# Robot joint: planetary gear servo motor with brake

**Who needs it and why**
- Builders of small robot arms now join motor, gear, brake and drive themselves. They want one closed unit per joint, to bolt in and plug in.

**What it must do**
- Drive the limb with 10 N m at 220 rpm, in moves of a few seconds with rests as long.
- Give 30 N m for short peaks.
- Take 400 N sideways at the output face.
- Backlash at the output: 7 arcmin at most, brake released.
- Without power, hold 15 N m at any angle. Once released, the brake may use 5 W at most.
- With the brake released, a person can push the limb aside.
- Know the output angle at switch-on, without a homing move.

**Limits**
- 110 mm across and 80 mm long, everything included.
- Mass: 1.2 kg at most, since each joint carries the next.
- Dry indoor use; IP20 is enough.

**What it connects to**
- Output: ISO 9409-1-31.5-4-M5.
- Front of body: ten M4 threads on an 85 mm circle, round a 58 mm pilot 3 mm high.
- Rear of body: ten M3 threads on an 85 mm circle, as a second way to mount it.
- Supply: 48 V DC, 10 A at most at the 10 N m point, through an XT30 plug. The robot has the main fuse and takes the braking energy.
- Commands: CAN or RS485, chained from joint to joint with two-pole latching plugs of 1.25 mm pitch. The address is set from outside.

**Volume and cost**
- 1,500 a year.
- Cost to make: 400 euros at most. Processes and suppliers are open.

The designer's answer:

## Loads to design for

The brief's point of 10 N m at 220 rpm is 230 W. I design with some reserve: 12 N m rated, 37 N m peak and 500 N sideways. 

## Fitting motor, gear and brake into 80 mm

**1. One planetary stage, 6:1.** The sun has 20 teeth, the three planets 40 and the ring 100, so the ratio is 1 + 100/20. The motor then gives 2 N m rated and 6.2 N m peak. Two stages of 4:1 would let the stator shrink from 16 to 6 mm, but a second planet row takes 13.5 mm. A person pushing the limb would also feel each gram of rotor (16/6)² = 7 times as strongly, and the extra gears count against the 400 euros.

**2. The gear sits inside the stator.** If it stood in front, the winding would move back at least 16 mm. Even in a 110 mm body, where a wider stator could be 3.4 mm shorter, the unit would be 84 mm long. Nested, it is 71.5 mm.

**3. The rotor runs outside the stator.** The stator is 80 mm across and 10 mm deep radially. With the same depth in a 110 mm body, an inner rotor would have its air gap at about 79 mm instead of 90, and so (79/90)² = 77 % of the torque. At 6.2 N m the force at the gap is 6.2/0.040 = 155 N on 4,020 mm², or 39 kPa. That is high, and acceptable only for short peaks.

**4. The brake acts on the motor shaft.** At the output, holding 15 N m with the same linings would take 15/(2 × 0.2 × 0.024) = 1,560 N of springs. On the shaft 260 N would do. I use friction faces because a pin lock holds only at its steps.

## Gear teeth, backlash and the output bearing

**5. Teeth of module 0.5 in nitrided steel.** At peak each sun mesh carries 6.17/(3 × 0.005) = 411 N. Over the planet's 9 mm width that bends the sun's teeth with 411/(9 × 0.5 × 0.32) = 285 MPa.

**6. Close teeth and sorted pins keep the backlash low.** Each mesh has 0.02 mm of play, which lets the carrier move 0.02 mm at 15 mm radius: 4.6 arcmin. The planet pins are bought needle rollers, picked by size to leave 0.002 to 0.006 mm in the needle bearings, or 1.4 arcmin at most. Ready-ground rollers also serve the cost aim.

**7. One crossed roller bearing, 40 x 51 x 5, carries the limb.** It is rated at 2.5 kN. The 500 N acts 6.5 mm ahead of its middle, a moment of only 3.3 N m. Its slim rings slide onto their seats and are clamped from the side, so a press fit cannot take the rollers' play. A sleeve clamps the inner ring and a stepped washer the outer one, each by 0.04 mm.

**8. The carrier holds the planet pins at both ends.** Output flange and cage are aluminium, screwed together, reamed as a pair and kept as one.

## Motor and wires

**9. 36 slots and 42 poles.** Their pull repeats 252 times a turn, so the cogging steps are small. At 1,320 rpm the field alternates at 462 Hz, so the sheets are 0.2 mm thick. The gap is 0.4 mm.

**10. The leads go round the rotor.** It closes the stator off outside and behind. The leads therefore run through an undercut in the housing, up 2.8 mm passages in its wall and in over a laminate guard.

## A brake that closes by itself

**11. Twelve springs of 31 N.** The rate is 81,500 × 0.7⁴/(8 × 3.3³ × 5.5) = 12.4 N/mm, times 2.5 mm. Two faces at 24 mm mean radius hold 372 × 0.2 × 2 × 0.024 × 6 = 21 N m at the output. Friction of 0.2 is the cautious end.

**12. Full voltage opens it, a low current holds it.** The stroke is 0.2 mm. The 18.5 ohm coil takes 48²/18.5 = 125 W for about 50 ms, then 0.3 A, or 1.7 W cold.

## Output angle at switch-on

**13. Two magnets and two gears.** A 40-tooth pinion on the shaft drives a 48-tooth wheel. In one output turn the rotor turns six times and the wheel five, so the two angles differ by exactly the output angle. Play of 0.12 mm at 12 mm radius is an error of 0.6°. Telling the six rotor turns apart allows 30°.

**14. The board lies behind the brake.** Its transistors heat a 1.5 mm pad, squeezed to 1.2 on a pedestal that joins the housing walls. Power and signal sockets share one recess, and the address switch stands in a window in the lid.

## How 1,500 a year are made

- Housings, gear case, flange, cage, rotor disc: turned and milled from 7075-T6. At this volume I avoid casting tools, since the seats would need turning anyway. The main housing's seats open towards the rear, and milled inside corners are round.
- Clamp washer and sleeve: turned, in lengths 0.03 mm apart. Lid: milled.
- Sun and planets: hobbed, nitrided, ground. Ring: broached right through, nitrided, ground.
- Stator: stamped, stacked, coated and wound directly.
- Yoke and brake body: turned from S235, which carries the field.
- Armature and counter plate: laser-cut S235, ground flat. Brake disc: laser-cut aluminium with a broached spline.
- Brake hub, encoder pinion and wheel: turned and hobbed. Spacers: turned; their length sets the brake gap.
- Lead guard and brake linings: cut from sheet. Brake springs: coiled. Brake coil: wound. Thermal pad: die-cut. Board: reflow-soldered, its power socket by hand.
- Bought: bearings, needle rollers, dowels, spring pins, shims, seal, magnets, thermistor, key, circlip, wave washer, screws, sockets, switch.

## Order of assembly

1. Put output bearing, front shaft bearing and planet pins on the flange; lower it into the main housing.
2. Add sleeve, washer, shims and planets; press on the matching cage and screw it down.
3. Fit dowels, ring gear and seal in the gear case; bond on the wound stator. Grease the gears, thread the leads and screw the case in.
4. Build the rotor on the sun shaft. Lower it on a centred quill, against the pull of the magnets; lay in the guard.
5. Build the brake with its disc centred and screw it into the rear housing; stick the wave washer in its seat with grease.
6. Draw the leads through, turn the output until the spline drops in, and screw the housings together.
7. Fit encoder gears, magnets, pad, board and lid. Calibrate.

## Check against the brief

| Target | Verdict |
|---|---|
| 10 N m at 220 rpm, 10 A | To be tested. 8.4 A at 48 V is 403 W for 230 W out. |
| Moves with equal rests | **Missed by calculation**, and to be tested. The winding bears this load only intermittently; a thermistor lets the driver limit it. On average (403 − 230)/2 = 87 W would heat the body's 0.036 m² by over 200 °C in still air, at 10 W/m²K. The losses must be cut and the rest led into the arm until the housing is safe to touch; how has to be worked out. |
| 30 N m peak | To be tested. At 37 N m the sun's teeth see 285 MPa in bending. |
| 400 N sideways | Met by calculation: at 500 N the bearing sees 500 + 2 × 3,250/45.5 = 643 N of its 2,500 |
| Backlash 7 arcmin | To be tested. 6.0 by calculation, with the teeth at their nominal thickness. |
| Hold 15 N m | Met by calculation: 20 N m with linings worn by 0.15 mm; friction to be tested |
| Brake 5 W | Met by calculation: about 2.2 W with the coil at 100 °C |
| Push by hand | To be tested |
| Angle at switch-on | Met by the tooth counts; accuracy to be tested |
| 110 x 80 mm | Met: 100 x 71.5 |
| 1.2 kg | **Missed: 1.37 kg**. 170 g must come off. Magnesium for both housings and the lid saves about 125 of their 345 g, but costs more and conducts heat less well, which the heat's way into the arm must allow for; where the other 45 g can go has to be worked out. |
| IP20, dry | To be tested; window and sockets are open |
| Output, body and plug interfaces | Met |
| CAN or RS485, outside address | Sockets and switch provided; the board's circuit is still to be designed and tested |
| 400 euros | Not costed. One gear stage, bought rollers and no casting tools serve it. |

Weak spots, the first still open:
- The brake is sized for the rated load and cannot be relied on against the 37 N m peak. In a power cut a heavier limb would fall, so the data sheet must limit the weight of limb and load together to 15 N m at full reach, and say why. The buyer has yet to be asked whether the arms can keep to that; if not, the brake needs stronger springs and a coil to match.
- With the brake closed, its spline adds 2.3 arcmin of play. Above about half its grip, the armature can shift 0.4 mm on its spacers, another 7.9 arcmin at the output.
- To reach the brake, the board's leads must be unsoldered.

The model that follows has neither the lighter parts, the cut in losses nor the way out for the heat yet; these hold up its release.

design.py (build123d, millimetres) builds the pieces and their assembly, and ends with product, the parts list, where each made piece names the folder of its shop programs. Its other words: bodies: what moves as one, the first standing still; joins: how the copies of a body hold; joints: a tree, each at 0 in the pose drawn; after: joints that move first; holds_by: the pair that keeps a setting, or hand, or load; flexible: thin and springy; stops: copies that meet at the end of a range; couples: gears, screws, belts and cables; springs: their two ends; order: each copy with the way it comes from, and how far; show: about six seconds of the product at work; stands: false if it is held, hung or bolted down; mounted: what a wall, door or bench holds; planet: wheels on a carrier; part_of: the larger machine; in_place: wound, tied or threaded where it sits; yearly: how many are made in a year; spec: the ratings, loads, sizes and flows of such a product; harnesses: wires and cables with their ends, holds and runs, cut to length; tolerances: datums, sizes and fits that matter, by piece. Part 1 of 2:

FILE: design.py
"""Robot joint actuator: outer-rotor servo motor, 6:1 planetary gear, spring-applied brake, two encoders and driver."""
from math import acos, cos, degrees, pi, radians, sin, tan

from build123d import *


BASE = (Align.CENTER, Align.CENTER, Align.MIN)
HANG = (Align.CENTER, Align.CENTER, Align.MAX)


def polar(radius, angle):
    return radius * cos(radians(angle)), radius * sin(radians(angle))


def circle_of(diameter, count, start=0):
    return [polar(diameter / 2, start + 360 * i / count) for i in range(count)]


def height(steps, count=None):
    """Turned faces are lists of (diameter, length), from the bottom up: the height of the first so many."""
    return sum(length for _, length in steps[:count])


# Threads: pitch, tap drill, clearance hole
PITCH = {2: 0.4, 2.5: 0.45, 3: 0.5, 4: 0.7, 5: 0.8}
CORE = {size: round(size - pitch, 2) for size, pitch in PITCH.items()}
CLEAR = {2: 2.4, 2.5: 2.9, 3: 3.4}
SINK = 2.24  # ISO 10642 head over its thread size
EDGE, SHOW_EDGE, REAM_ROOM = 0.2, 0.4, 0.5
LEAD_IN = (0.4, 0.7)  # 30 degrees, where pieces meet unseen
SPIGOT_PLAY, CLOSE_PLAY, GLUE_GAP, LOCATING_FIT = 0.08, 0.02, 0.04, 0.04
NIP = 0.04  # the washer's nose and the sleeve come in lengths 0.03 apart, picked to clamp the output bearing by this much
K5, G6, N7, M6 = 0.005, 0.01, -0.015, 0.008  # pressed journals, play of sliding bearing rings, pressed bearing seats, dowel pins

# Outside
BODY_D, BODY_H, FLANGE_T = 100, 40.5, 4
DRUM_D, DRUM_H, LID_T, LID_POCKET = 76, 24.5, 2, 1
RIM_CIRCLE, RIM_COUNT, RIM_THREAD = 95, 10, 6
NOTCH_W, NOTCH_DEPTH = 5.4, 2.7  # the heads lie 0.2 under the mounting face
RIM_HOLES = circle_of(RIM_CIRCLE, RIM_COUNT)
MOUNT_CIRCLE, MOUNT_CHAMFER_D = 85, 3.8
MOUNT_HOLES = circle_of(MOUNT_CIRCLE, RIM_COUNT)  # M3 at the rear, for screws 5 deep at most; M4 at the front, 8 deep at most
LID_CIRCLE, LID_THREAD = 69, 5
LID_HOLES = circle_of(LID_CIRCLE, 4, 45)
RECESS_W, RECESS_Y, RECESS_DEPTH, RECESS_R, RECESS_BLEND = 29.5, -30, 10.3, 2.2, 1.5
WINDOW, WINDOW_Y, WINDOW_R = (6.2, 8.6), -10.7, 0.8
LAMP_X, LAMP_SLOT_W = 3, 1.6
POWER_W, POWER_H, POWER_L, POWER_PITCH = 10.2, 5.2, 9, 5  # XT30PW-M
POWER_Y, POWER_LEGS, POWER_CAVITY, LEG_CLIPPED = RECESS_Y - 0.3, 13.1, 6.5, 0.5
SIGNAL_W, SIGNAL_H, SIGNAL_L, SIGNAL_Y = 5.75, 4.25, 4.05, RECESS_Y + 0.6  # JST GH, 2 poles; the plug's latch stands outside the wall
SIGNAL_X = 10.7
POWER_PORT, SIGNAL_PORT = (10.8, 5.8), (7, 6.6)

# Gear: ratio 1 + 100 / 20
MODULE, PRESSURE_ANGLE = 0.5, 20
SUN_TEETH, PLANET_TEETH, PLANETS = 20, 40, 3
RING_TEETH = SUN_TEETH + 2 * PLANET_TEETH
RATIO = 1 + RING_TEETH / SUN_TEETH
BACKLASH = 0.01
PIN_CIRCLE = MODULE * (SUN_TEETH + PLANET_TEETH)
PIN_HOLES = circle_of(PIN_CIRCLE, PLANETS)
PIN_D, PIN_L, PIN_HOLE_DEPTH = 6, 17.8, 4.6
PIN_OVER = 0.016  # the pins come in sorts 0.002 apart, picked to leave 0.002 to 0.006 of play in each pressed-in needle bearing
PLANET_W, PLANET_PLAY, SHIM_D, SHIM_T = 9, 0.2, 12, 0.5
RING_D, RING_W = 56, 10
RING_OUT = [(RING_D + 0.06, RING_W)]
CASE_SWELL = 0.04  # the pressed-in ring widens the stator's seat by this much
DOWEL_D, DOWEL_L, DOWEL_DEPTH = 2, 16, 17  # they reach 1.5 past the ring's seat, and key the ring before it grips
DOWEL_HOLES = circle_of(RING_D, 4)
PIN_SEAT_D, DOWEL_SEAT_D, RING_GROOVE_D = PIN_D - 0.01, DOWEL_D + 0.03, DOWEL_D + 0.1  # pins are pressed, dowels set in retaining compound

# Bearings and seal: bore, outside, width
OUTPUT_BEARING, NEEDLE_BEARING = (40, 51, 5), (PIN_D, 10, 8)
FRONT_BEARING, REAR_BEARING, WHEEL_BEARING = (6, 13, 5), (8, 16, 5), (3, 7, 3)
SEAL, WAVE_H = (12, 18, 3), 0.9
OUTPUT_JOURNAL_D = OUTPUT_BEARING[0] - G6  # g6, in an H7 housing: the slim rings slide on and are clamped from the side, so the rollers keep their play

# Main housing and gear case
PILOT_D, PILOT_H, MOTOR_BORE, SPIGOT_D, CASE_D, STATOR_BORE = 58, 3, 89.5, 90.8, 74, 60
HOUSING_OUT = [(PILOT_D, PILOT_H), (BODY_D, BODY_H - FLANGE_T)]
TOOL_RIM_D, SHOULDER_D, WASHER_D, WASHER_BORE = 40, 43.5, 60.5, 46.8
LIP = [(TOOL_RIM_D + 0.5, 1), (SHOULDER_D + 0.5, 1.2), (WASHER_BORE, 0.3 + NIP)]  # a greased labyrinth round the flange's shoulder
HOUSING_IN = [*LIP, (OUTPUT_BEARING[1], OUTPUT_BEARING[2] - NIP), (CASE_D, 2), (MOTOR_BORE, 27.4), (SPIGOT_D, 2.6)]
BAY_D, BAY_R, BAY_SPAN = 95, 5.5, 16  # bays between the screw ribs save weight
WASHER_OUT = [(OUTPUT_BEARING[1] - 0.4, 0.3), (WASHER_D - SPIGOT_PLAY, 1.7), (52, 2.5)]  # its nose bears on the outer ring alone
WASHER_IN, WASHER_LEADS = [(WASHER_BORE, 1), (SHOULDER_D + 0.6, 3.5)], (2,)
CASE_OUT = [(CASE_D + LOCATING_FIT, 3.5), (62, 3.5), (STATOR_BORE - GLUE_GAP - CASE_SWELL, 16), (22, 2.7)]
CASE_IN = [(WASHER_D, height(WASHER_OUT, 2)), (RING_D + 0.5, 5.5), (RING_D, 9.5), (50, 4.5), (14, 1.2), SEAL[1:]]
CASE_HOLES = circle_of(67, 8, 22.5)

# Leads: out through an undercut, up a drilled passage in the wall, in over the guard and up through the deck
PHASE_ANGLES, SENSOR_ANGLE = (126, 90, 54), 342
LEAD_ANGLES = (*PHASE_ANGLES, SENSOR_ANGLE)
BAY_ANGLES = [angle for angle in range(180 // RIM_COUNT, 360, 360 // RIM_COUNT) if angle not in LEAD_ANGLES]
UNDERCUT_D, UNDERCUT_H, PASSAGE_R, PASSAGE_D = 97, 4, 47, 2.8
GUARD, GUARD_T = (69.5, SPIGOT_D - 0.2), 0.5
LEAD_R, LEAD_HOLE_D, CHANNEL_END, CHANNEL_W, CHANNEL_DEPTH = 33.9, 3, 46.4, 4.4, 4.3

# Carrier: its face is ISO 9409-1-31.5-4-M5
TOOL_CIRCLE, TOOL_THREAD, TOOL_PIN_D, TOOL_PIN_DEPTH = 31.5, 7.5, 5, 6
TOOL_HOLES, TOOL_PIN = circle_of(TOOL_CIRCLE, 4, 45), polar(TOOL_CIRCLE / 2, 90)
OUTPUT_OUT = [(TOOL_RIM_D - CLOSE_PLAY, 2.7), (SHOULDER_D, 1.3), (OUTPUT_JOURNAL_D, 12)]
OUTPUT_IN = [(20, 4), (0, 5.8), (11, 0.7), (FRONT_BEARING[1] + N7, 5.5)]
SLEEVE_OUT, SLEEVE_IN = [(SHOULDER_D, 7 + NIP)], [(40.1, 7 + NIP)]
CAGE_D, CAGE_H, CAGE_POCKET = 46, 13.5, 22
CAGE_GAP = PLANET_W + 2 * SHIM_T + PLANET_PLAY
CAGE_OUT, CAGE_IN = [(CAGE_D, CAGE_H)], [(16, CAGE_H)]
CAGE_HOLES, CAGE_COUNTERBORE, CAGE_THREAD = circle_of(33, PLANETS, 60), (6, 3.1), 6.4

# Motor: 36 slots, 42 poles
STATOR_D, STATOR_H, SLOTS, POLES = 80, 16, 36, 42
SLOT_ROOT_D, SLOT_TIP_D, TOOTH_W, SLOT_MOUTH, END_TURN = 63, 78, 2.4, 1.8, 2.5
VOLTS, AMPS = 48, 8.4
WINDING_R, THERMISTOR_T = SLOT_TIP_D / 2 - 0.1, 1
AIR_GAP, MAGNET_T, MAGNET_W, FINGER_H = 0.4, 2, 5, 1.5
YOKE_D, YOKE_BORE, YOKE_H, SHAFT_D = 88.5, 85, 20, 10
YOKE_OUT, YOKE_IN = [(YOKE_D, YOKE_H)], [(YOKE_BORE, YOKE_H)]
ROTOR_OUT = [(YOKE_BORE + LOCATING_FIT, YOKE_H - STATOR_H + FINGER_H), (YOKE_D, 1.2), (18, 3.4)]
ROTOR_IN = [(81, 4.7), (SHAFT_D, 5.4)]
ROTOR_WINDOW_D, ROTOR_WINDOWS = 20, circle_of(54, 6, 30)
MAGNET_ANGLES = [360 * i / POLES for i in range(POLES)]
YOKE_PIN_D, YOKE_PIN_L, YOKE_PIN_ANGLES, YOKE_PIN_DROP = 1.5, 4, (0, 120, 240), 2
KEY_W, KEY_L, KEY_SHAFT, KEY_HUB = 3, 12, 1.8, 1.4  # DIN 6885 A

# Brake, for the rated 12 N m: 12 x 31 N on two faces at 24 mean radius hold 21 N m at the output at friction 0.2, 37 at 0.35
BRAKE_D, BRAKE_BORE, BRAKE_H, BRAKE_CIRCLE, STROKE = 64, 32, 8.5, 58, 0.2
BRAKE_OUT, BRAKE_IN = [(BRAKE_D - SPIGOT_PLAY, BRAKE_H)], [(BRAKE_BORE, BRAKE_H)]
COIL_GROOVE, COIL_DEPTH, COIL_H = (40, 52), 5.5, 5
# 0.3 A holds with 550 N; the full supply for 50 ms, at 43 V and 100 C, pulls 610 N over the new gap and 395 N over a worn one of 0.35
COIL_OHMS, HOLDING_AMPS = 18.5, 0.3
COIL_EXIT = polar(sum(COIL_GROOVE) / 4, -40)
SPRING_HOLES, SPRING_BORE = circle_of(BRAKE_CIRCLE, 12, 15), 4.3
SPRING_D, SPRING_WIRE, SPRING_COILS, SPRING_FITTED, SPRING_FREE = 4, 0.7, 5.5, 7, 9.5
SPACER_START = 60
SPACER_HOLES, BRAKE_HOLES = circle_of(BRAKE_CIRCLE, 3, SPACER_START), circle_of(BRAKE_CIRCLE, 3)
ARMATURE_T, CORE_T, LINING_T, LINING = 3, 1.5, 0.5, (44, 52)
PLATE_D, PLATE_BORE, PLATE_T, PLATE_EAR = 58, 39, 2.5, 10
SPACER_D, SPACER_L, GUIDE_W = 5, CORE_T + 2 * LINING_T + ARMATURE_T + STROKE, 5.4  # spacers are faced to suit the bonded disc
SPACER_OUT, SPACER_BORE = [(SPACER_D, SPACER_L)], 2.7
HUB_TEETH, HUB_PLAY = 40, 0.04  # an involute spline; its play is 2.3 arcmin at the output
HUB_OUT, HUB_LEADS = [(MODULE * (HUB_TEETH + 2), 4), (18, 3)], (1, 2)  # the plain nose centres the disc ahead of the teeth
HUB_IN = [(SHAFT_D, height(HUB_OUT))]

# Sun shaft: journal, shoulder, teeth, hob run-out, seal track, rotor seat, hub seat, circlip groove, shoulder, journal, neck, pinion seat
PINION_BORE, FLAT_X, FLAT_L = 5, 2, 3
SUN_OUT = [(FRONT_BEARING[0] - G6, 5), (8, 0.5), (MODULE * (SUN_TEETH + 2), RING_W), (8.6, 5.5), (SEAL[0], 3.7),
           (SHAFT_D + 0.03, ROTOR_IN[1][1]), (SHAFT_D + 0.02, height(HUB_OUT)), (9.6, 1.1), (SHAFT_D - 0.03, 1),
           (REAR_BEARING[0] + K5, 5.4), (7.8, 3.2), (PINION_BORE - 0.025, 5)]
SUN_LEADS = (0, 2, 4)
KEY_AT = height(SUN_OUT, 5) + 0.2 + KEY_L / 2

# Encoders: the wheel turns 5 times for 6 turns of the rotor, so the two angles together give the output's
PINION_TEETH, WHEEL_TEETH, ENCODER_BACKLASH, ENCODER_W, STALK_H = 40, 48, 0.06, 2, 5.4
PINION_MAGNET, WHEEL_MAGNET, MAGNET_PLAY = (6, 2), (4, 1), 0.1  # 22 away, the small one turns the field at the rotor's sensor by 0.12 degrees
PINION_OUT, SET_SCREW_Z, SET_SCREW_L = [(MODULE * (PINION_TEETH + 2), ENCODER_W), (11, STALK_H)], 3.6, 3
WHEEL_OUT = [(WHEEL_BEARING[0] + K5, 3), (4.2, 0.3), (MODULE * (WHEEL_TEETH + 2), ENCODER_W), (6, STALK_H)]
WHEEL_ANGLE = 189
WHEEL_AT = polar(MODULE * (PINION_TEETH + WHEEL_TEETH) / 2, WHEEL_ANGLE)
WHEEL_SEAT_D, WHEEL_RELIEF_D, WHEEL_BOSS_D, WHEEL_BOSS_H = WHEEL_BEARING[1] + GLUE_GAP, 5.5, 10, 1.5

# Rear housing: brake and rotor bearing under the deck, board over it
REAR_BORE, DECK_T, CAVITY_DEPTH, PORT_WALL, LID_BOSS_W, CAVITY_R = 71, 2, 13, 1.2, 6, 3.2
REAR_OUT = [(SPIGOT_D - CLOSE_PLAY, 2), (BODY_D, FLANGE_T), (DRUM_D, DRUM_H)]
REAR_IN, REAR_LEADS = [(REAR_BORE, 10), (REAR_BEARING[1] + G6, 6.6), (0, 0.9 + CAVITY_DEPTH)], (1,)
DECK_HOLE_D, BEARING_BOSS_D, BRAKE_SEAT_H = 10, 22, 2
POSTS, POST_D, POST_H, POST_THREAD = [(-13.5, -18.5), (13.5, -18.5), (24.5, 15.2), (-24.5, 15.2)], 5.5, 11.2, 5.6
PAD_L, PAD_W, PAD_R, PAD_Y, PAD_T, PAD_GAP = 42, 7, 2.2, 17, 1.5, 1.2
PEDESTAL_W, PEDESTAL_H, PAD_PLAY = 9.5, POST_H - 0.7, 0.1
BOARD_D, BOARD_T, BOARD_FRONT, BOARD_TONGUE, BOARD_HOLE_D, BOARD_NOTCH_D = 66, 1.2, -28.6, 6.6, 2.7, 11
WIRE_PAD_R, BRAKE_PADS = 29, (22.5, -15.2)
SWITCH = (6.9, 5.4, 2.3)

# Levels over the output face
Z_HOUSING = 1.5
Z_FRONT = Z_HOUSING + PILOT_H
Z_FLOOR, Z_GUARD, Z_SEAM = (Z_HOUSING + height(HOUSING_IN, n) for n in (-2, -1, None))
Z_BEARING = height(OUTPUT_OUT, 2)
Z_CASE = Z_BEARING + OUTPUT_BEARING[2]
Z_SEAL = Z_CASE + height(CASE_IN, -1)
Z_GEAR = height(OUTPUT_OUT)
Z_PLANET = Z_GEAR + SHIM_T + PLANET_PLAY / 2
Z_STATOR, Z_ROOF = (Z_CASE + height(CASE_OUT, n) for n in (2, 3))
Z_ROTOR = Z_STATOR + STATOR_H - FINGER_H
Z_SUN = height(OUTPUT_IN, 3)
Z_HUB, Z_CIRCLIP, Z_REAR_BEARING, Z_PINION = (Z_SUN + height(SUN_OUT, n) for n in (6, 7, 9, 11))
Z_REAR = Z_SEAM - height(REAR_OUT, 1)
Z_LID = Z_REAR + height(REAR_OUT)
Z_DECK = Z_LID - CAVITY_DEPTH
Z_BRAKE = Z_DECK - DECK_T - BRAKE_H
Z_LINING = Z_BRAKE - SPACER_L
Z_SPRING = Z_BRAKE - STROKE
Z_WHEEL = Z_DECK + WHEEL_BOSS_H - WHEEL_BEARING[2]
Z_MAGNET_FACE = Z_PINION + height(PINION_OUT)
Z_BOARD = Z_DECK + POST_H
Z_BOARD_TOP = Z_BOARD + BOARD_T
Z_LEAD = Z_STATOR - 1.7


def stairs(steps, inside=False, leads=()):
    """The (radius, z) outline of a turned face from the bottom up, its outer corners chamfered; leads numbers the faces that have a lead-in."""
    side, points, z = -1 if inside else 1, [], 0
    for i, (d, length) in enumerate(steps):
        for other, at, way in ((i - 1, z, 1), (i + 1, z + length, -1)):
            proud = other in (-1, len(steps)) or side * (d - steps[other][0]) > 4 * EDGE
            across, along = LEAD_IN if max(i, other) in leads else (EDGE, EDGE)
            points += [(d / 2 - side * across, at), (d / 2, at + way * along)][::way] if d and proud and length > 2 * EDGE else [(d / 2, at)]
        z += length
    return points


def half_section(outside, inside=None, leads=(), bore_leads=()):
    with BuildSketch(Plane.XZ) as section:
        Polygon(*stairs(outside, False, leads), *stairs(inside or [(0, height(outside))], True, bore_leads)[::-1], align=None)
    return section.sketch


def ring_face(bore, outside):
    with BuildSketch() as ring:
        Circle(outside / 2)
        Circle(bore / 2, mode=Mode.SUBTRACT)
    return ring.sketch


def flank(teeth, backlash, addendum=1, dedendum=1.25):
    """(radius, degrees off the tooth's middle) along an involute flank, from root to tip."""
    pitch = MODULE * teeth / 2
    base, root, tip = pitch * cos(radians(PRESSURE_ANGLE)), pitch - dedendum * MODULE, pitch + addendum * MODULE

    def involute(r):
        angle = acos(min(1, base / r))
        return tan(angle) - angle

    half = (pi * MODULE / 2 - backlash) / (2 * pitch) + involute(pitch)
    start = max(root, base)
    return [(r, degrees(half - involute(r))) for r in sorted({root, start, (start + pitch) / 2, pitch, (pitch + tip) / 2, tip})]


def gear_face(teeth, backlash, addendum=1, dedendum=1.25):
    side = flank(teeth, backlash, addendum, dedendum)
    (root, foot), (tip, _), step = side[0], side[-1], 360 / teeth
    with BuildLine() as tooth:
        for hand in (-1, 1):
            points = [polar(r, hand * a) for r, a in side]
            Spline(points[-5:])
            if len(points) > 5:  # radial under the base circle
                Line(points[:2])
        ThreePointArc(polar(tip, -side[-1][1]), (tip, 0), polar(*side[-1]))
        ThreePointArc(polar(root, foot), polar(root, step / 2), polar(root, step - foot))
    return Face(Wire([edge.rotate(Axis.Z, step * i) for i in range(teeth) for edge in tooth.edges()]))


def ring_teeth_face():
    """The room inside the ring gear, with a tooth of the ring on +x."""
    return gear_face(RING_TEETH, -BACKLASH, 1.25, 1).rotate(Axis.Z, 180 / RING_TEETH)


def spline_bore_face():
    return gear_face(HUB_TEETH, 0, 1.25, 1)


def keyed_bore_face():
    with BuildSketch() as bore:
        Circle(SHAFT_D / 2)
        Rectangle(SHAFT_D / 2 + KEY_HUB, KEY_W, align=(Align.MIN, Align.CENTER))
    return bore.sketch


def at(places, z):
    return [Pos(x, y, z) for x, y in places]


def under(places, z):
    return [Pos(x, y, z) * Rot(180, 0, 0) for x, y in places]


def yoke_pins(z):
    return [Rot(Z=angle) * Pos(YOKE_D / 2 - EDGE, 0, z) * Rot(Y=90) for angle in YOKE_PIN_ANGLES]


def drilled_depth(size, thread):
    return thread + 2 * PITCH[size]


def tapped_hole(size, thread):
    Hole(size / 2, thread)
    Hole(CORE[size] / 2, drilled_depth(size, thread))


def reamed_hole(d, depth):
    Hole(d / 2, depth)
    Hole(round(d) / 2 - 0.1, depth + REAM_ROOM)


# Housing

def bay_face():
    with BuildSketch() as bay:
        with BuildLine(mode=Mode.PRIVATE) as path:
            CenterArc((0, 0), BAY_D / 2 - BAY_R, -BAY_SPAN / 2, BAY_SPAN)
        SlotArc(path.wire(), 2 * BAY_R)
    return bay.sketch


def channel_face():
    """The way of a lead over the guard, from its passage into the drum."""
    with BuildSketch() as channel:
        SlotCenterPoint(((LEAD_R + CHANNEL_END) / 2, 0), (CHANNEL_END, 0), CHANNEL_W)
    return channel.sketch


def make_main_housing():
    top = height(HOUSING_OUT)
    with BuildPart() as housing:
        revolve(half_section(HOUSING_OUT, HOUSING_IN), Axis.Z)
        extrude(Pos(Z=Z_FLOOR - Z_HOUSING) * ring_face(CASE_D, UNDERCUT_D), UNDERCUT_H, mode=Mode.SUBTRACT)
        for angle in BAY_ANGLES:
            extrude(Pos(Z=top) * Rot(Z=angle) * bay_face(), Z_FLOOR - Z_SEAM, mode=Mode.SUBTRACT)
        for angle in LEAD_ANGLES:
            extrude(Pos(Z=top) * Rot(Z=angle) * channel_face(), Z_GUARD - Z_SEAM, mode=Mode.SUBTRACT)
            with Locations((*polar(PASSAGE_R, angle), top)):
                Hole(PASSAGE_D / 2, Z_SEAM - Z_FLOOR - UNDERCUT_H)
        with Locations(at(RIM_HOLES, top)):
            tapped_hole(2.5, RIM_THREAD)
        with Locations(under(MOUNT_HOLES, PILOT_H)):
            Hole(4 / 2)
        with Locations(under(CASE_HOLES, PILOT_H)):
            CounterSinkHole(CLEAR[3] / 2, SINK * 3 / 2, counter_sink_angle=90)
    return housing.part


def drum_face():
    """The drum's outline with the connector recess."""
    with BuildSketch() as drum:
        Circle(DRUM_D / 2)
        with Locations((0, RECESS_Y)):
            RectangleRounded(RECESS_W, DRUM_D, RECESS_R, align=(Align.CENTER, Align.MAX), mode=Mode.SUBTRACT)
        fillet(drum.vertices().group_by(Axis.Y)[0], RECESS_BLEND)
    return drum.sketch


def cavity_face():
    with BuildSketch() as cavity:
        Circle(REAR_BORE / 2)
        with Locations((0, RECESS_Y + PORT_WALL)):
            Rectangle(DRUM_D, DRUM_D, align=(Align.CENTER, Align.MAX), mode=Mode.SUBTRACT)
        with Locations(LID_HOLES):
            Circle(LID_BOSS_W / 2, mode=Mode.SUBTRACT)
        offset(amount=-CAVITY_R)  # corners rounded for the cutter
        offset(amount=CAVITY_R)
    return cavity.sketch


def pad_face(margin=0):
    with BuildSketch() as pad:
        RectangleRounded(PAD_L + 2 * margin, PAD_W + 2 * margin, PAD_R + margin)
    return pad.sketch


def notch_face():
    with BuildSketch() as notch:
        SlotCenterPoint((BODY_D / 2, 0), RIM_HOLES[0], NOTCH_W)
    return notch.sketch


def power_port_face():
    """The power socket's opening, in x and z."""
    with BuildSketch() as port:
        with Locations((0, Z_BOARD - Z_REAR - POWER_H / 2)):
            RectangleRounded(*POWER_PORT, WINDOW_R)
    return port.sketch


def wall_slots(x, width):
    """Two slots across the recess wall."""
    with BuildSketch() as slots:
        with Locations((-x, RECESS_Y), (x, RECESS_Y)):
            RectangleRounded(width, 8, min(RECESS_R, 0.49 * width))
    return slots.sketch


def deck_faces():
    """The cavity's floor before and behind the pedestal, which leads the transistors' heat into the walls."""
    with BuildSketch() as deck:
        add(cavity_face())
        with Locations((0, PAD_Y)):
            Rectangle(DRUM_D, PEDESTAL_W, mode=Mode.SUBTRACT)
        offset(amount=0.05 - CAVITY_R)
        offset(amount=CAVITY_R - 0.05)
    return deck.sketch


def make_rear_housing():
    flange, top, deck = height(REAR_OUT, 2), height(REAR_OUT), Z_DECK - Z_REAR
    with BuildPart() as housing:
        revolve(half_section(REAR_OUT, REAR_IN, bore_leads=REAR_LEADS), Axis.Z)
        Hole(DECK_HOLE_D / 2)
        extrude(ring_face(BEARING_BOSS_D, REAR_BORE), deck - DECK_T - BRAKE_SEAT_H, mode=Mode.SUBTRACT)
        extrude(ring_face(BEARING_BOSS_D, BRAKE_D), deck - DECK_T, mode=Mode.SUBTRACT)
        with BuildSketch(Plane.XY.offset(top)):  # connector recess
            Circle(BODY_D / 2)
            add(drum_face(), mode=Mode.SUBTRACT)
        extrude(amount=-RECESS_DEPTH, mode=Mode.SUBTRACT)
        extrude(Pos(Z=top) * cavity_face(), PEDESTAL_H - CAVITY_DEPTH, mode=Mode.SUBTRACT)
        extrude(Pos(Z=deck) * deck_faces(), PEDESTAL_H, mode=Mode.SUBTRACT)
        extrude(Pos(0, PAD_Y, deck + POST_H) * pad_face(PAD_PLAY), -PAD_GAP, mode=Mode.SUBTRACT)
        with Locations(at(POSTS, deck)):
            Cylinder(POST_D / 2, POST_H, align=BASE)
        with Locations((*WHEEL_AT, deck)):
            Cylinder(WHEEL_BOSS_D / 2, WHEEL_BOSS_H, align=BASE)
        extrude(Plane.XZ.offset(-RECESS_Y) * power_port_face(), -PORT_WALL, mode=Mode.SUBTRACT)
        extrude(Pos(Z=top) * wall_slots(SIGNAL_X, SIGNAL_PORT[0]), -SIGNAL_PORT[1], mode=Mode.SUBTRACT)
        with BuildSketch(Plane.XY.offset(flange)):
            with PolarLocations(0, RIM_COUNT):
                add(notch_face())
        extrude(amount=-NOTCH_DEPTH, mode=Mode.SUBTRACT)
        for angle in LEAD_ANGLES:
            extrude(Rot(Z=angle) * channel_face(), CHANNEL_DEPTH, mode=Mode.SUBTRACT)
        with Locations([COIL_EXIT, *(polar(LEAD_R, angle) for angle in LEAD_ANGLES)]):
            Hole(LEAD_HOLE_D / 2)
        with Locations(RIM_HOLES):
            Hole(CLEAR[2.5] / 2)
        with Locations(BRAKE_HOLES):
            Hole(CLEAR[3] / 2)
        with Locations(at(MOUNT_HOLES, flange)):
            CounterSinkHole(3 / 2, MOUNT_CHAMFER_D / 2, counter_sink_angle=90)
        with Locations((*WHEEL_AT, deck + WHEEL_BOSS_H)):
            CounterBoreHole(WHEEL_RELIEF_D / 2, WHEEL_SEAT_D / 2, WHEEL_BEARING[2])
        with Locations(at(POSTS, deck + POST_H)):
            tapped_hole(2.5, POST_THREAD)
        with Locations(at(LID_HOLES, top)):
            tapped_hole(2, LID_THREAD)
    return housing.part


def window_face():
    with BuildSketch() as window:
        with Locations((0, WINDOW_Y)):
            RectangleRounded(*WINDOW, WINDOW_R)
    return window.sketch


def make_lid():
    with BuildPart() as lid:
        extrude(drum_face(), LID_T)
        chamfer(lid.edges().group_by(Axis.Z)[-1], SHOW_EDGE)
        extrude(window_face(), LID_T, mode=Mode.SUBTRACT)
        extrude(cavity_face(), LID_POCKET, mode=Mode.SUBTRACT)
        extrude(wall_slots(LAMP_X, LAMP_SLOT_W), LID_POCKET, mode=Mode.SUBTRACT)  # the two lamps shine out here
        with Locations(at(LID_HOLES, LID_T)):
            CounterSinkHole(CLEAR[2] / 2, SINK * 2 / 2, counter_sink_angle=90)
    return lid.part


def make_ring(bore, outside, thickness):
    with BuildPart() as ring:
        extrude(ring_face(bore, outside), thickness)
    return ring.part


def make_lead_guard():
    return make_ring(*GUARD, GUARD_T)


# Gear

def make_gear_case():
    with BuildPart() as case:
        revolve(half_section(CASE_OUT, CASE_IN), Axis.Z)
        with Locations(CASE_HOLES):
            Hole(3 / 2)
        with Locations(at(DOWEL_HOLES, height(CASE_OUT, 3))):
            reamed_hole(DOWEL_SEAT_D, DOWEL_DEPTH)
    return case.part


def make_clamp_washer():
    with BuildPart() as washer:
        revolve(half_section(WASHER_OUT, WASHER_IN, WASHER_LEADS), Axis.Z)
    return washer.part


def make_clamp_sleeve():
    with BuildPart() as sleeve:
        revolve(half_section(SLEEVE_OUT, SLEEVE_IN), Axis.Z)
    return sleeve.part


def make_output_flange():
    with BuildPart() as flange:
        revolve(half_section(OUTPUT_OUT, OUTPUT_IN), Axis.Z)
        with Locations(under(TOOL_HOLES, 0)):
            tapped_hole(5, TOOL_THREAD)
        with Locations(under([TOOL_PIN], 0)):
            reamed_hole(TOOL_PIN_D, TOOL_PIN_DEPTH)
        with Locations(at(PIN_HOLES, Z_GEAR)):
            reamed_hole(PIN_SEAT_D, PIN_HOLE_DEPTH)
        with Locations(at(CAGE_HOLES, Z_GEAR)):
            tapped_hole(3, CAGE_THREAD)
    return flange.part


def cage_pocket_face():
    with BuildSketch() as pocket:
        SlotCenterPoint((CAGE_D / 2 - 3, 0), PIN_HOLES[0], CAGE_POCKET)
    return pocket.sketch


def make_planet_cage():
    with BuildPart() as cage:
        revolve(half_section(CAGE_OUT, CAGE_IN), Axis.Z)
        with BuildSketch():
            with PolarLocations(0, PLANETS):
                add(cage_pocket_face())
        extrude(amount=CAGE_GAP, mode=Mode.SUBTRACT)
        with Locations(PIN_HOLES):
            Hole(PIN_SEAT_D / 2)
        with Locations(at(CAGE_HOLES, CAGE_H)):
            CounterBoreHole(CLEAR[3] / 2, CAGE_COUNTERBORE[0] / 2, CAGE_COUNTERBORE[1])
    return cage.part


def tooth_gaps(teeth, backlash, z):
    with BuildSketch(Plane.XY.offset(z)) as gaps:
        Circle(MODULE * teeth)
        add(gear_face(teeth, backlash), mode=Mode.SUBTRACT)
    return gaps.sketch


def make_sun_shaft():
    with BuildPart() as shaft:
        revolve(half_section(SUN_OUT, leads=SUN_LEADS), Axis.Z)
        extrude(tooth_gaps(SUN_TEETH, BACKLASH, height(SUN_OUT, 2)), RING_W, mode=Mode.SUBTRACT)
        with BuildSketch(Plane.YZ.offset(SHAFT_D / 2 - KEY_SHAFT)):
            with Locations((0, KEY_AT)):
                SlotOverall(KEY_L, KEY_W, rotation=90)
        extrude(amount=KEY_W, mode=Mode.SUBTRACT)
        with Locations((FLAT_X, 0, height(SUN_OUT))):  # for the pinion's set screw
            Box(PINION_BORE, PINION_BORE, FLAT_L, align=(Align.MIN, Align.CENTER, Align.MAX), mode=Mode.SUBTRACT)
    return shaft.part


def make_planet_gear():
    with BuildPart() as planet:
        extrude(gear_face(PLANET_TEETH, BACKLASH), PLANET_W, dir=(0, 0, 1))
        Hole((NEEDLE_BEARING[1] + N7) / 2)
    return planet.part


def make_ring_gear():
    with BuildPart() as ring:
        revolve(half_section(RING_OUT), Axis.Z)
        extrude(ring_teeth_face(), RING_W, dir=(0, 0, 1), mode=Mode.SUBTRACT)
        with Locations(DOWEL_HOLES):
            Hole(RING_GROOVE_D / 2)
    return ring.part


# Motor

def stator_face():
    with BuildSketch() as sheet:
        Circle(STATOR_D / 2)
        Circle(SLOT_TIP_D / 2, mode=Mode.SUBTRACT)
        with PolarLocations(STATOR_D / 2, SLOTS, 180 / SLOTS):
            Rectangle(4, SLOT_MOUTH, mode=Mode.SUBTRACT)
        with PolarLocations((SLOT_ROOT_D + SLOT_TIP_D) / 4, SLOTS):
            Rectangle((SLOT_TIP_D - SLOT_ROOT_D) / 2 + 1, TOOTH_W)
        add(ring_face(STATOR_BORE, SLOT_ROOT_D))
    return sheet.sketch


def make_stator():
    with BuildPart() as stator:
        extrude(stator_face(), STATOR_H)
    return stator.part


def make_winding():  # 36 tooth coils as the room that they fill
    with BuildPart() as winding:
        extrude(Pos(Z=-END_TURN) * ring_face(SLOT_ROOT_D + 0.2, 2 * WINDING_R), STATOR_H + 2 * END_TURN)
        fillet(winding.edges().filter_by(GeomType.CIRCLE), 0.6)
        with PolarLocations((SLOT_ROOT_D + SLOT_TIP_D) / 4, SLOTS):
            Box(SLOT_TIP_D - SLOT_ROOT_D, TOOTH_W, STATOR_H, align=BASE, mode=Mode.SUBTRACT)
    return winding.part


def make_rotor_yoke():
    with BuildPart() as yoke:
        revolve(half_section(YOKE_OUT, YOKE_IN), Axis.Z)
        with Locations(yoke_pins(YOKE_H - YOKE_PIN_DROP)):
            Hole(YOKE_PIN_D / 2, YOKE_PIN_L)
    return yoke.part


def magnet_seat_face():
    """The fingers between these seats space the magnets, and the floors stop them."""
    with BuildSketch() as seat:
        with Locations(((YOKE_BORE - MAGNET_T) / 2, 0)):
            SlotCenterToCenter(MAGNET_T + 1, MAGNET_W + MAGNET_PLAY)
    return seat.sketch


def make_rotor_disc():
    with BuildPart() as disc:
        revolve(half_section(ROTOR_OUT, ROTOR_IN), Axis.Z)
        with BuildSketch():
            with PolarLocations(0, POLES):
                add(magnet_seat_face())
        extrude(amount=FINGER_H, mode=Mode.SUBTRACT)
        with Locations(ROTOR_WINDOWS):
            Hole(ROTOR_WINDOW_D / 2)
        with Locations(yoke_pins(height(ROTOR_OUT, 1) - YOKE_PIN_DROP)):
            Hole(YOKE_PIN_D / 2, YOKE_PIN_L + 1)
        extrude(keyed_bore_face(), height(ROTOR_OUT), mode=Mode.SUBTRACT)
    return disc.part


# Brake

def make_brake_body():
    with BuildPart() as body:
        revolve(half_section(BRAKE_OUT, BRAKE_IN), Axis.Z)
        extrude(ring_face(*COIL_GROOVE), COIL_DEPTH, mode=Mode.SUBTRACT)
        with Locations(COIL_EXIT):
            Hole(LEAD_HOLE_D / 2)
        with Locations(under(SPRING_HOLES, 0)):
            Hole(SPRING_BORE / 2, SPRING_FITTED - STROKE)
        with Locations(SPACER_HOLES):
            Hole(2.5 / 2)
        with Locations(BRAKE_HOLES):
            Hole(3 / 2)
    return body.part


def make_brake_coil():  # self-bonded wire in a wrap of polyimide tape, potted in its groove and lead hole
    return make_ring(COIL_GROOVE[0] + 0.3, COIL_GROOVE[1] - 0.3, COIL_H)


def make_brake_spring():  # the room that its coils take
    return make_ring(SPRING_D - 2 * SPRING_WIRE, SPRING_D, SPRING_FITTED)


def armature_face():
    with BuildSketch() as plate:
        add(ring_face(BRAKE_BORE, BRAKE_D))
        with PolarLocations(BRAKE_D / 2, len(SPACER_HOLES), SPACER_START):
            SlotCenterToCenter(BRAKE_D - BRAKE_CIRCLE, GUIDE_W, mode=Mode.SUBTRACT)
    return plate.sketch


def make_armature():
    with BuildPart() as armature:
        extrude(armature_face(), ARMATURE_T)
    return armature.part


def make_brake_disc():
    with BuildPart() as disc:
        Cylinder(LINING[1] / 2, CORE_T, align=BASE)
        extrude(spline_bore_face(), CORE_T, dir=(0, 0, 1), mode=Mode.SUBTRACT)
    return disc.part


def make_brake_lining():
    return make_ring(*LINING, LINING_T)


def counter_plate_face():
    with BuildSketch() as plate:
        Circle(PLATE_D / 2)
        with Locations(SPACER_HOLES):
            Circle(PLATE_EAR / 2)
        Circle(PLATE_BORE / 2, mode=Mode.SUBTRACT)
    return plate.sketch


def make_counter_plate():
    with BuildPart() as plate:
        extrude(counter_plate_face(), PLATE_T)
        with Locations(under(SPACER_HOLES, 0)):
            CounterSinkHole(CLEAR[2.5] / 2, SINK * 2.5 / 2, counter_sink_angle=90)
    return plate.part


def make_brake_spacer():
    with BuildPart() as spacer:
        revolve(half_section(SPACER_OUT), Axis.Z)
        Hole(SPACER_BORE / 2)
    return spacer.part


def make_brake_hub():
    with BuildPart() as hub:
        revolve(half_section(HUB_OUT, HUB_IN, HUB_LEADS), Axis.Z)
        extrude(tooth_gaps(HUB_TEETH, HUB_PLAY, 0), height(HUB_OUT, 1), mode=Mode.SUBTRACT)
        extrude(keyed_bore_face(), height(HUB_OUT), mode=Mode.SUBTRACT)
    return hub.part


# Encoders and driver

def make_encoder_pinion():
    with BuildPart() as pinion:
        revolve(half_section(PINION_OUT), Axis.Z)
        with Locations((0, 0, height(PINION_OUT))):
            CounterBoreHole(PINION_BORE / 2, (PINION_MAGNET[0] + MAGNET_PLAY) / 2, PINION_MAGNET[1])
        extrude(tooth_gaps(PINION_TEETH, ENCODER_BACKLASH, 0), ENCODER_W, mode=Mode.SUBTRACT)
        with Locations(Pos(Z=SET_SCREW_Z) * Rot(Y=90)):
            Cylinder(2.5 / 2, PINION_OUT[1][0], align=BASE, mode=Mode.SUBTRACT)
    return pinion.part


def make_encoder_wheel():
    with BuildPart() as wheel:
        revolve(half_section(WHEEL_OUT), Axis.Z)
        with Locations((0, 0, height(WHEEL_OUT))):
            Hole((WHEEL_MAGNET[0] + MAGNET_PLAY) / 2, WHEEL_MAGNET[1])
        extrude(tooth_gaps(WHEEL_TEETH, ENCODER_BACKLASH, height(WHEEL_OUT, 2)), ENCODER_W, mode=Mode.SUBTRACT)
    return wheel.part


def board_face():
    with BuildSketch() as board:
        Circle(BOARD_D / 2)
        with Locations((0, BOARD_FRONT)):
            Rectangle(BOARD_D, BOARD_D, align=(Align.CENTER, Align.MAX), mode=Mode.SUBTRACT)
        with Locations((-SIGNAL_X, 0), (SIGNAL_X, 0)):  # tongues carry the signal sockets through the wall
            Rectangle(BOARD_TONGUE, -RECESS_Y, align=(Align.CENTER, Align.MAX))
        fillet(board.vertices().group_by(Axis.Y)[1], 0.5)
        with Locations(LID_HOLES):  # room to slide the sockets into their openings
            Circle(BOARD_NOTCH_D / 2, mode=Mode.SUBTRACT)
    return board.sketch


def make_driver_board():
    with BuildPart() as board:
        extrude(board_face(), BOARD_T)
        with Locations(POSTS):
            Hole(BOARD_HOLE_D / 2)
        with Locations((0, POWER_Y + POWER_LEGS)), GridLocations(POWER_PITCH, 0, 2, 1):
            Hole(1.9 / 2)
    return board.part


def make_thermal_pad():
    with BuildPart() as pad:
        extrude(pad_face(), PAD_T)
    return pad.part


# Bought parts

def make_power_socket():
    """Its mouth lies on y = 0 and looks to -y; the cavity's round end is minus, and keys the plug."""
    middle = Plane.XZ.shift_origin((0, 0, POWER_H / 2))
    with BuildPart() as socket:
        with BuildSketch(middle):
            RectangleRounded(POWER_W, POWER_H, 0.7)
        extrude(amount=-POWER_L)
        with BuildSketch(middle) as cavity:
            Rectangle(POWER_W - 1.2, POWER_H - 1.2)
            fillet(cavity.vertices().group_by(Axis.X)[0], 1.9)
        extrude(amount=-POWER_CAVITY, mode=Mode.SUBTRACT)
        with GridLocations(POWER_PITCH, 0, 2, 1):
            add(make_power_pin(), mode=Mode.SUBTRACT)
    return socket.part


def make_power_pin():
    with BuildPart() as pin:
        with Locations(Pos(0, 0.6, POWER_H / 2) * Rot(90, 0, 0)):
            Cylinder(1, POWER_LEGS + 0.4, align=HANG)
            Hole(0.5, 4)
        with Locations((0, POWER_LEGS, POWER_H / 2)):
            Cylinder(0.9, POWER_H / 2 + BOARD_T + LEG_CLIPPED, align=HANG)
    return pin.part


def make_signal_socket():
    with BuildPart() as socket:
        Box(SIGNAL_W, SIGNAL_L, SIGNAL_H, align=(Align.CENTER, Align.MIN, Align.MIN))
        with BuildSketch(Plane.XZ):
            with Locations((0, 0.5)):
                Rectangle(3.9, 2.9, align=(Align.CENTER, Align.MIN))
                Rectangle(2.6, 3.4, align=(Align.CENTER, Align.MIN))  # way of the latch
            with Locations((0, 1.6)), GridLocations(1.25, 0, 2, 1):  # contact blades
                Rectangle(0.3, 0.9, mode=Mode.SUBTRACT)
        extrude(amount=-3, mode=Mode.SUBTRACT)
    return socket.part


def make_address_switch():
    with BuildPart() as switch:
        Box(*SWITCH, align=BASE)
        with Locations((0, 0, SWITCH[2])), GridLocations(1.27, 0, 4, 1):
            Box(0.8, 3.4, 1, mode=Mode.SUBTRACT)
            with Locations((0, 1)):
                Box(0.7, 1, 0.5, align=HANG)
    return switch.part


def make_block(*size):
    with BuildPart() as block:
        Box(*size, align=(Align.MIN, Align.CENTER, Align.MIN))
    return block.part


def make_pin(d, length):
    with BuildPart() as pin:
        Cylinder(d / 2, length, align=BASE)
        chamfer(pin.edges().filter_by(GeomType.CIRCLE), EDGE)
    return pin.part


def make_spring_pin(d, length, wall=0.3):
    with BuildPart() as pin:
        extrude(ring_face(d - 2 * wall, d), -length)
        Box(d, wall, length, align=(Align.MIN, Align.CENTER, Align.MAX), mode=Mode.SUBTRACT)
    return pin.part


def make_bearing(bore, outside, width, inner_d=None, gap=0.4):
    """Inner and outer ring; the rolling elements are one ridge in the outer ring."""
    inner_d = inner_d or bore + 0.32 * (outside - bore)
    track, ball = (inner_d + gap / 2) / 2, (outside - bore) / 14
    with BuildPart() as inner:
        extrude(ring_face(bore, inner_d), width)
        with Locations((0, 0, width / 2)):
            Torus(track, ball + 0.02, mode=Mode.SUBTRACT)
    with BuildPart() as outer:
        extrude(ring_face(inner_d + gap, outside), width)
        with Locations((0, 0, width / 2)):
            Torus(track, ball)
    return inner.part, outer.part


def make_needle_bearing(bore, outside, width, needle=1.5, wall=0.5):
    with BuildPart() as cup:
        Cylinder(outside / 2, width)
        fillet(cup.edges().filter_by(GeomType.CIRCLE), 0.8 * wall)
        Cylinder(outside / 2 - wall, width - 2 * wall, mode=Mode.SUBTRACT)
        Hole(bore / 2 + 0.2 * needle)
    with BuildPart() as needles:
        Cylinder(bore / 2 + 0.75 * needle, width - 2 * wall - 0.2)
        Hole(bore / 2 + 0.3 * needle)
        with PolarLocations((bore + needle) / 2, 12):
            Cylinder(needle / 2 - 0.01, width - 2 * wall - 1.2)
    return cup.part, needles.part


def make_seal(bore, outside, width):
    """Its lip looks down, toward the grease."""
    r, rim = bore / 2, outside / 2
    with BuildPart() as seal:
        with BuildSketch(Plane.XZ):
            Polygon((rim, 0.3), (rim, width), (r + 0.8, width), (r, 1.2), (r, 0.9), (r + 0.6, 0.5), (r + 1.4, width - 1),
                    (rim - 1, width - 1), (rim - 1, 0), (rim - EDGE, 0), align=None)
        revolve(axis=Axis.Z)
    return seal.part


def make_key():
    with BuildPart() as key:
        with BuildSketch():
            SlotOverall(KEY_L, KEY_W)
        extrude(amount=KEY_W)
    return key.part


def make_circlip():
    with BuildPart() as clip:  # DIN 471 10 x 1
        with BuildSketch():
            with Locations((0, 0.4)):
                Circle(6.2)
            Rectangle(8.4, 7.8, align=(Align.CENTER, Align.MAX))
            Circle(8.1, mode=Mode.INTERSECT)
            Circle(4.8, mode=Mode.SUBTRACT)
            Rectangle(2.4, 9, align=(Align.CENTER, Align.MAX), mode=Mode.SUBTRACT)
            with Locations((-2.7, -6), (2.7, -6)):
                Circle(0.75, mode=Mode.SUBTRACT)
        extrude(amount=1)
    return clip.part


def make_wave_washer(bore=12.8, outside=15.6, sheet=0.2, high=WAVE_H):
    wave = (high - sheet) / 2
    rims = [Edge.make_spline([(*polar(d / 2, a), wave * (1 + cos(radians(3 * a)))) for a in range(0, 360, 10)], periodic=True)
            for d in (bore, outside)]
    with BuildPart() as washer:
        extrude(Face.make_surface_from_curves(*rims), amount=sheet, dir=(0, 0, 1))
    return washer.part


def make_screw(size, length, head_d, head_h, key, crown):
    with BuildPart() as screw:
        Cylinder(head_d / 2, head_h, align=BASE)
        fillet(screw.edges().sort_by(Axis.Z)[-1], crown)
        Cylinder(size / 2, length, align=HANG)
        with BuildSketch(Plane.XY.offset(head_h)):
            RegularPolygon(key / 2, 6, major_radius=False)
        extrude(amount=-0.55 * head_h, mode=Mode.SUBTRACT)
    return screw.part


def make_sunk_screw(size, length, key):
    with BuildPart() as screw:
        Cone(size / 2, SINK * size / 2, (SINK - 1) * size / 2, align=HANG)
        Cylinder(size / 2, length, align=HANG)
        with BuildSketch():
            RegularPolygon(key / 2, 6, major_radius=False)
        extrude(amount=-0.4 * size, mode=Mode.SUBTRACT)
    return screw.part


def make_set_screw(size, length, key):
    with BuildPart() as screw:
        Cylinder(size / 2, length, align=HANG)
        chamfer(screw.edges().sort_by(Axis.Z)[0], 0.3)
        with BuildSketch():
            RegularPolygon(key / 2, 6, major_radius=False)
        extrude(amount=-0.4 * length, mode=Mode.SUBTRACT)
    return screw.part

if __name__ == "__main__":
    output_inner, output_outer = make_bearing(*OUTPUT_BEARING, 44.4, 0.6)
    front_inner, front_outer = make_bearing(*FRONT_BEARING)
    rear_inner, rear_outer = make_bearing(*REAR_BEARING)
    wheel_inner, wheel_outer = make_bearing(*WHEEL_BEARING)
    cup, needles = make_needle_bearing(*NEEDLE_BEARING)
    planet, shim = make_planet_gear(), make_ring(PIN_D + 0.1, SHIM_D, SHIM_T)
    planet_pin, dowel = make_pin(PIN_D + PIN_OVER, PIN_L), make_pin(DOWEL_D + M6, DOWEL_L)
    yoke_pin = make_spring_pin(YOKE_PIN_D, YOKE_PIN_L)
    magnet = make_block(MAGNET_T, MAGNET_W, STATOR_H)
    spring, spacer, lining = make_brake_spring(), make_brake_spacer(), make_brake_lining()
    signal_socket, power_pin = make_signal_socket(), make_power_pin()
    cap_screw, cage_screw = make_screw(2.5, 6, 4.5, 2.5, 2, 0.25), make_screw(3, 16, 5.5, 3, 2.5, 0.3)
    button_screw, board_screw = make_screw(3, 8, 5.7, 1.65, 2, 1.5), make_screw(2.5, 6, 4.7, 1.4, 1.5, 1.2)
    lid_screw, plate_screw, case_screw = make_sunk_screw(2, 6, 1.3), make_sunk_screw(2.5, 12, 1.5), make_sunk_screw(3, 8, 2)
    meshed = [180 / PLANET_TEETH + 360 * i / PLANETS * (1 + SUN_TEETH / PLANET_TEETH) for i in range(PLANETS)]
    assembly = Compound(children=[
        Pos(Z=Z_HOUSING) * make_main_housing(),  # Main housing-1
        Pos(Z=Z_REAR) * make_rear_housing(),  # Rear housing-1
        Pos(Z=Z_LID) * make_lid(),  # Lid-1
        *[p * cap_screw for p in at(RIM_HOLES, Z_SEAM + FLANGE_T - NOTCH_DEPTH)],  # Rim screw
        *[p * lid_screw for p in at(LID_HOLES, Z_LID + LID_T)],  # Lid screw
        Pos(Z=Z_CASE) * make_gear_case(),  # Gear case-1
        *[p * case_screw for p in under(CASE_HOLES, Z_FRONT)],  # Case screw
        Pos(Z=Z_CASE) * make_clamp_washer(),  # Clamp washer-1
        Pos(Z=Z_GEAR) * make_ring_gear(),  # Ring gear-1
        *[p * dowel for p in at(DOWEL_HOLES, Z_ROOF - DOWEL_DEPTH)],  # Ring dowel
        Pos(Z=Z_SEAL) * make_seal(*SEAL),  # Shaft seal-1
        Pos(Z=Z_BEARING) * output_outer,  # Output bearing outer ring-1
        Pos(Z=Z_BEARING) * output_inner,  # Output bearing inner ring-1
        Pos(Z=0) * make_output_flange(),  # Output flange-1
        Pos(Z=Z_CASE - NIP) * make_clamp_sleeve(),  # Clamp sleeve-1
        Pos(Z=Z_GEAR) * make_planet_cage(),  # Planet cage-1
        *[p * cage_screw for p in at(CAGE_HOLES, Z_GEAR + CAGE_H - CAGE_COUNTERBORE[1])],  # Cage screw
        *[p * planet_pin for p in at(PIN_HOLES, Z_GEAR + CAGE_H - PIN_L)],  # Planet pin
        *[p * shim for z in (Z_GEAR, Z_GEAR + CAGE_GAP - SHIM_T) for p in at(PIN_HOLES, z)],  # Shim
        *[p * Rot(Z=a) * planet for p, a in zip(at(PIN_HOLES, Z_PLANET), meshed)],  # Planet gear
        *[p * cup for p in at(PIN_HOLES, Z_PLANET + PLANET_W / 2)],  # Needle bearing cup
        *[p * needles for p in at(PIN_HOLES, Z_PLANET + PLANET_W / 2)],  # Needle bearing needles
        Pos(Z=Z_SUN) * front_outer,  # Front bearing outer ring-1
        Pos(Z=Z_SUN) * front_inner,  # Front bearing inner ring-1
        Pos(Z=Z_SUN) * make_sun_shaft(),  # Sun shaft-1
        Pos(SHAFT_D / 2 - KEY_SHAFT, 0, Z_SUN + KEY_AT) * Rot(Y=90) * make_key(),  # Parallel key-1
        Pos(Z=Z_STATOR) * make_stator(),  # Stator-1
        Pos(Z=Z_STATOR) * make_winding(),  # Winding-1
        Rot(Z=SENSOR_ANGLE) * Pos(WINDING_R, 0, Z_LEAD - 0.6) * make_block(THERMISTOR_T, 3, 1.2),  # Thermistor-1
        Pos(Z=Z_ROTOR) * make_rotor_disc(),  # Rotor disc-1
        Pos(Z=Z_STATOR) * make_rotor_yoke(),  # Rotor yoke-1
        *[p * yoke_pin for p in yoke_pins(Z_STATOR + YOKE_H - YOKE_PIN_DROP)],  # Yoke pin
        *[Rot(Z=a) * Pos(STATOR_D / 2 + AIR_GAP, 0, Z_STATOR) * magnet for a in MAGNET_ANGLES],  # Rotor magnet
        Pos(Z=Z_GUARD) * make_lead_guard(),  # Lead guard-1
        Pos(Z=Z_HUB) * make_brake_hub(),  # Brake hub-1
        Pos(Z=Z_CIRCLIP) * make_circlip(),  # Circlip-1
        Pos(Z=Z_REAR_BEARING) * rear_outer,  # Rear bearing outer ring-1
        Pos(Z=Z_REAR_BEARING) * rear_inner,  # Rear bearing inner ring-1
        Pos(Z=Z_REAR_BEARING + REAR_BEARING[2]) * make_wave_washer(),  # Wave washer-1
        Pos(Z=Z_BRAKE) * make_brake_body(),  # Brake body-1
        Pos(Z=Z_BRAKE + COIL_DEPTH - COIL_H) * make_brake_coil(),  # Brake coil-1
        *[p * spring for p in at(SPRING_HOLES, Z_SPRING)],  # Brake spring
        Pos(Z=Z_SPRING - ARMATURE_T) * make_armature(),  # Armature-1
        Pos(Z=Z_LINING + LINING_T) * make_brake_disc(),  # Brake disc-1
        *[Pos(Z=z) * lining for z in (Z_LINING, Z_LINING + LINING_T + CORE_T)],  # Brake lining
        Pos(Z=Z_LINING - PLATE_T) * make_counter_plate(),  # Counter plate-1
        *[p * spacer for p in at(SPACER_HOLES, Z_LINING)],  # Brake spacer
        *[p * plate_screw for p in under(SPACER_HOLES, Z_LINING - PLATE_T)],  # Plate screw
        *[p * button_screw for p in at(BRAKE_HOLES, Z_DECK)],  # Brake screw
        Pos(Z=Z_PINION) * make_encoder_pinion(),  # Encoder pinion-1
        Pos(FLAT_X + SET_SCREW_L, 0, Z_PINION + SET_SCREW_Z) * Rot(Y=90) * make_set_screw(2.5, SET_SCREW_L, 1.3),  # Pinion screw-1
        Pos(*WHEEL_AT, Z_WHEEL) * Rot(Z=WHEEL_ANGLE + 180 / WHEEL_TEETH) * make_encoder_wheel(),  # Encoder wheel-1
        Pos(*WHEEL_AT, Z_WHEEL) * wheel_outer,  # Encoder bearing outer ring-1
        Pos(*WHEEL_AT, Z_WHEEL) * wheel_inner,  # Encoder bearing inner ring-1
        Pos(Z=Z_MAGNET_FACE - PINION_MAGNET[1]) * make_pin(*PINION_MAGNET),  # Encoder magnet-1
        Pos(*WHEEL_AT, Z_MAGNET_FACE - WHEEL_MAGNET[1]) * make_pin(*WHEEL_MAGNET),  # Wheel magnet-1
        Pos(0, PAD_Y, Z_BOARD - PAD_GAP) * make_thermal_pad(),  # Thermal pad-1
        Pos(Z=Z_BOARD) * make_driver_board(),  # Driver board-1
        *[p * board_screw for p in at(POSTS, Z_BOARD_TOP)],  # Board screw
        Pos(0, POWER_Y, Z_BOARD) * Rot(Y=180) * make_power_socket(),  # Power socket-1
        *[Pos(side * POWER_PITCH / 2, POWER_Y, Z_BOARD) * Rot(Y=180) * power_pin for side in (-1, 1)],  # Power pin
        *[Pos(side * SIGNAL_X, SIGNAL_Y, Z_BOARD) * Rot(Y=180) * signal_socket for side in (-1, 1)],  # Signal socket
        Pos(0, WINDOW_Y, Z_BOARD_TOP) * Rot(Z=90) * make_address_switch(),  # Address switch-1
    ])

UP, DOWN = [0, 0, 1], [0, 0, -1]
EACH_PLANET = range(1, PLANETS + 1)


def copies(name, count):
    return [f"{name}-{i}" for i in range(1, count + 1)]


def rings(bearing):
    return [f"{bearing} bearing outer ring-1", f"{bearing} bearing inner ring-1"]


def put(names, way=UP, travel=70):
    return {"put": names, "from": way, "travel": travel}


def group(name, first, *steps):
    return {"group": name, "steps": [{"put": [first]}, *steps]}


def made(name, material, finish):
    return {name: {"folder": name.lower().replace(" ", "_"), "material": material, "finish": finish}}


def unit(names, bought, material, finish, grams):
    return {name: {"bought": bought, "material": material, "finish": finish, "grams": grams} for name in names}


def deck_seal(hole):
    """Silicone in the deck's hole keeps a lead off the edge and relieves its joint; the PTFE wire is bought etched, so that it bonds."""
    return {"by": "glue", "on": "Rear housing-1", "at": [*hole, Z_DECK + 1], "along": UP}


def board_end(ref):
    """A lead comes up through the board, and is soldered and clipped on top."""
    return {"board": "Driver board-1", "ref": ref, "out": DOWN}
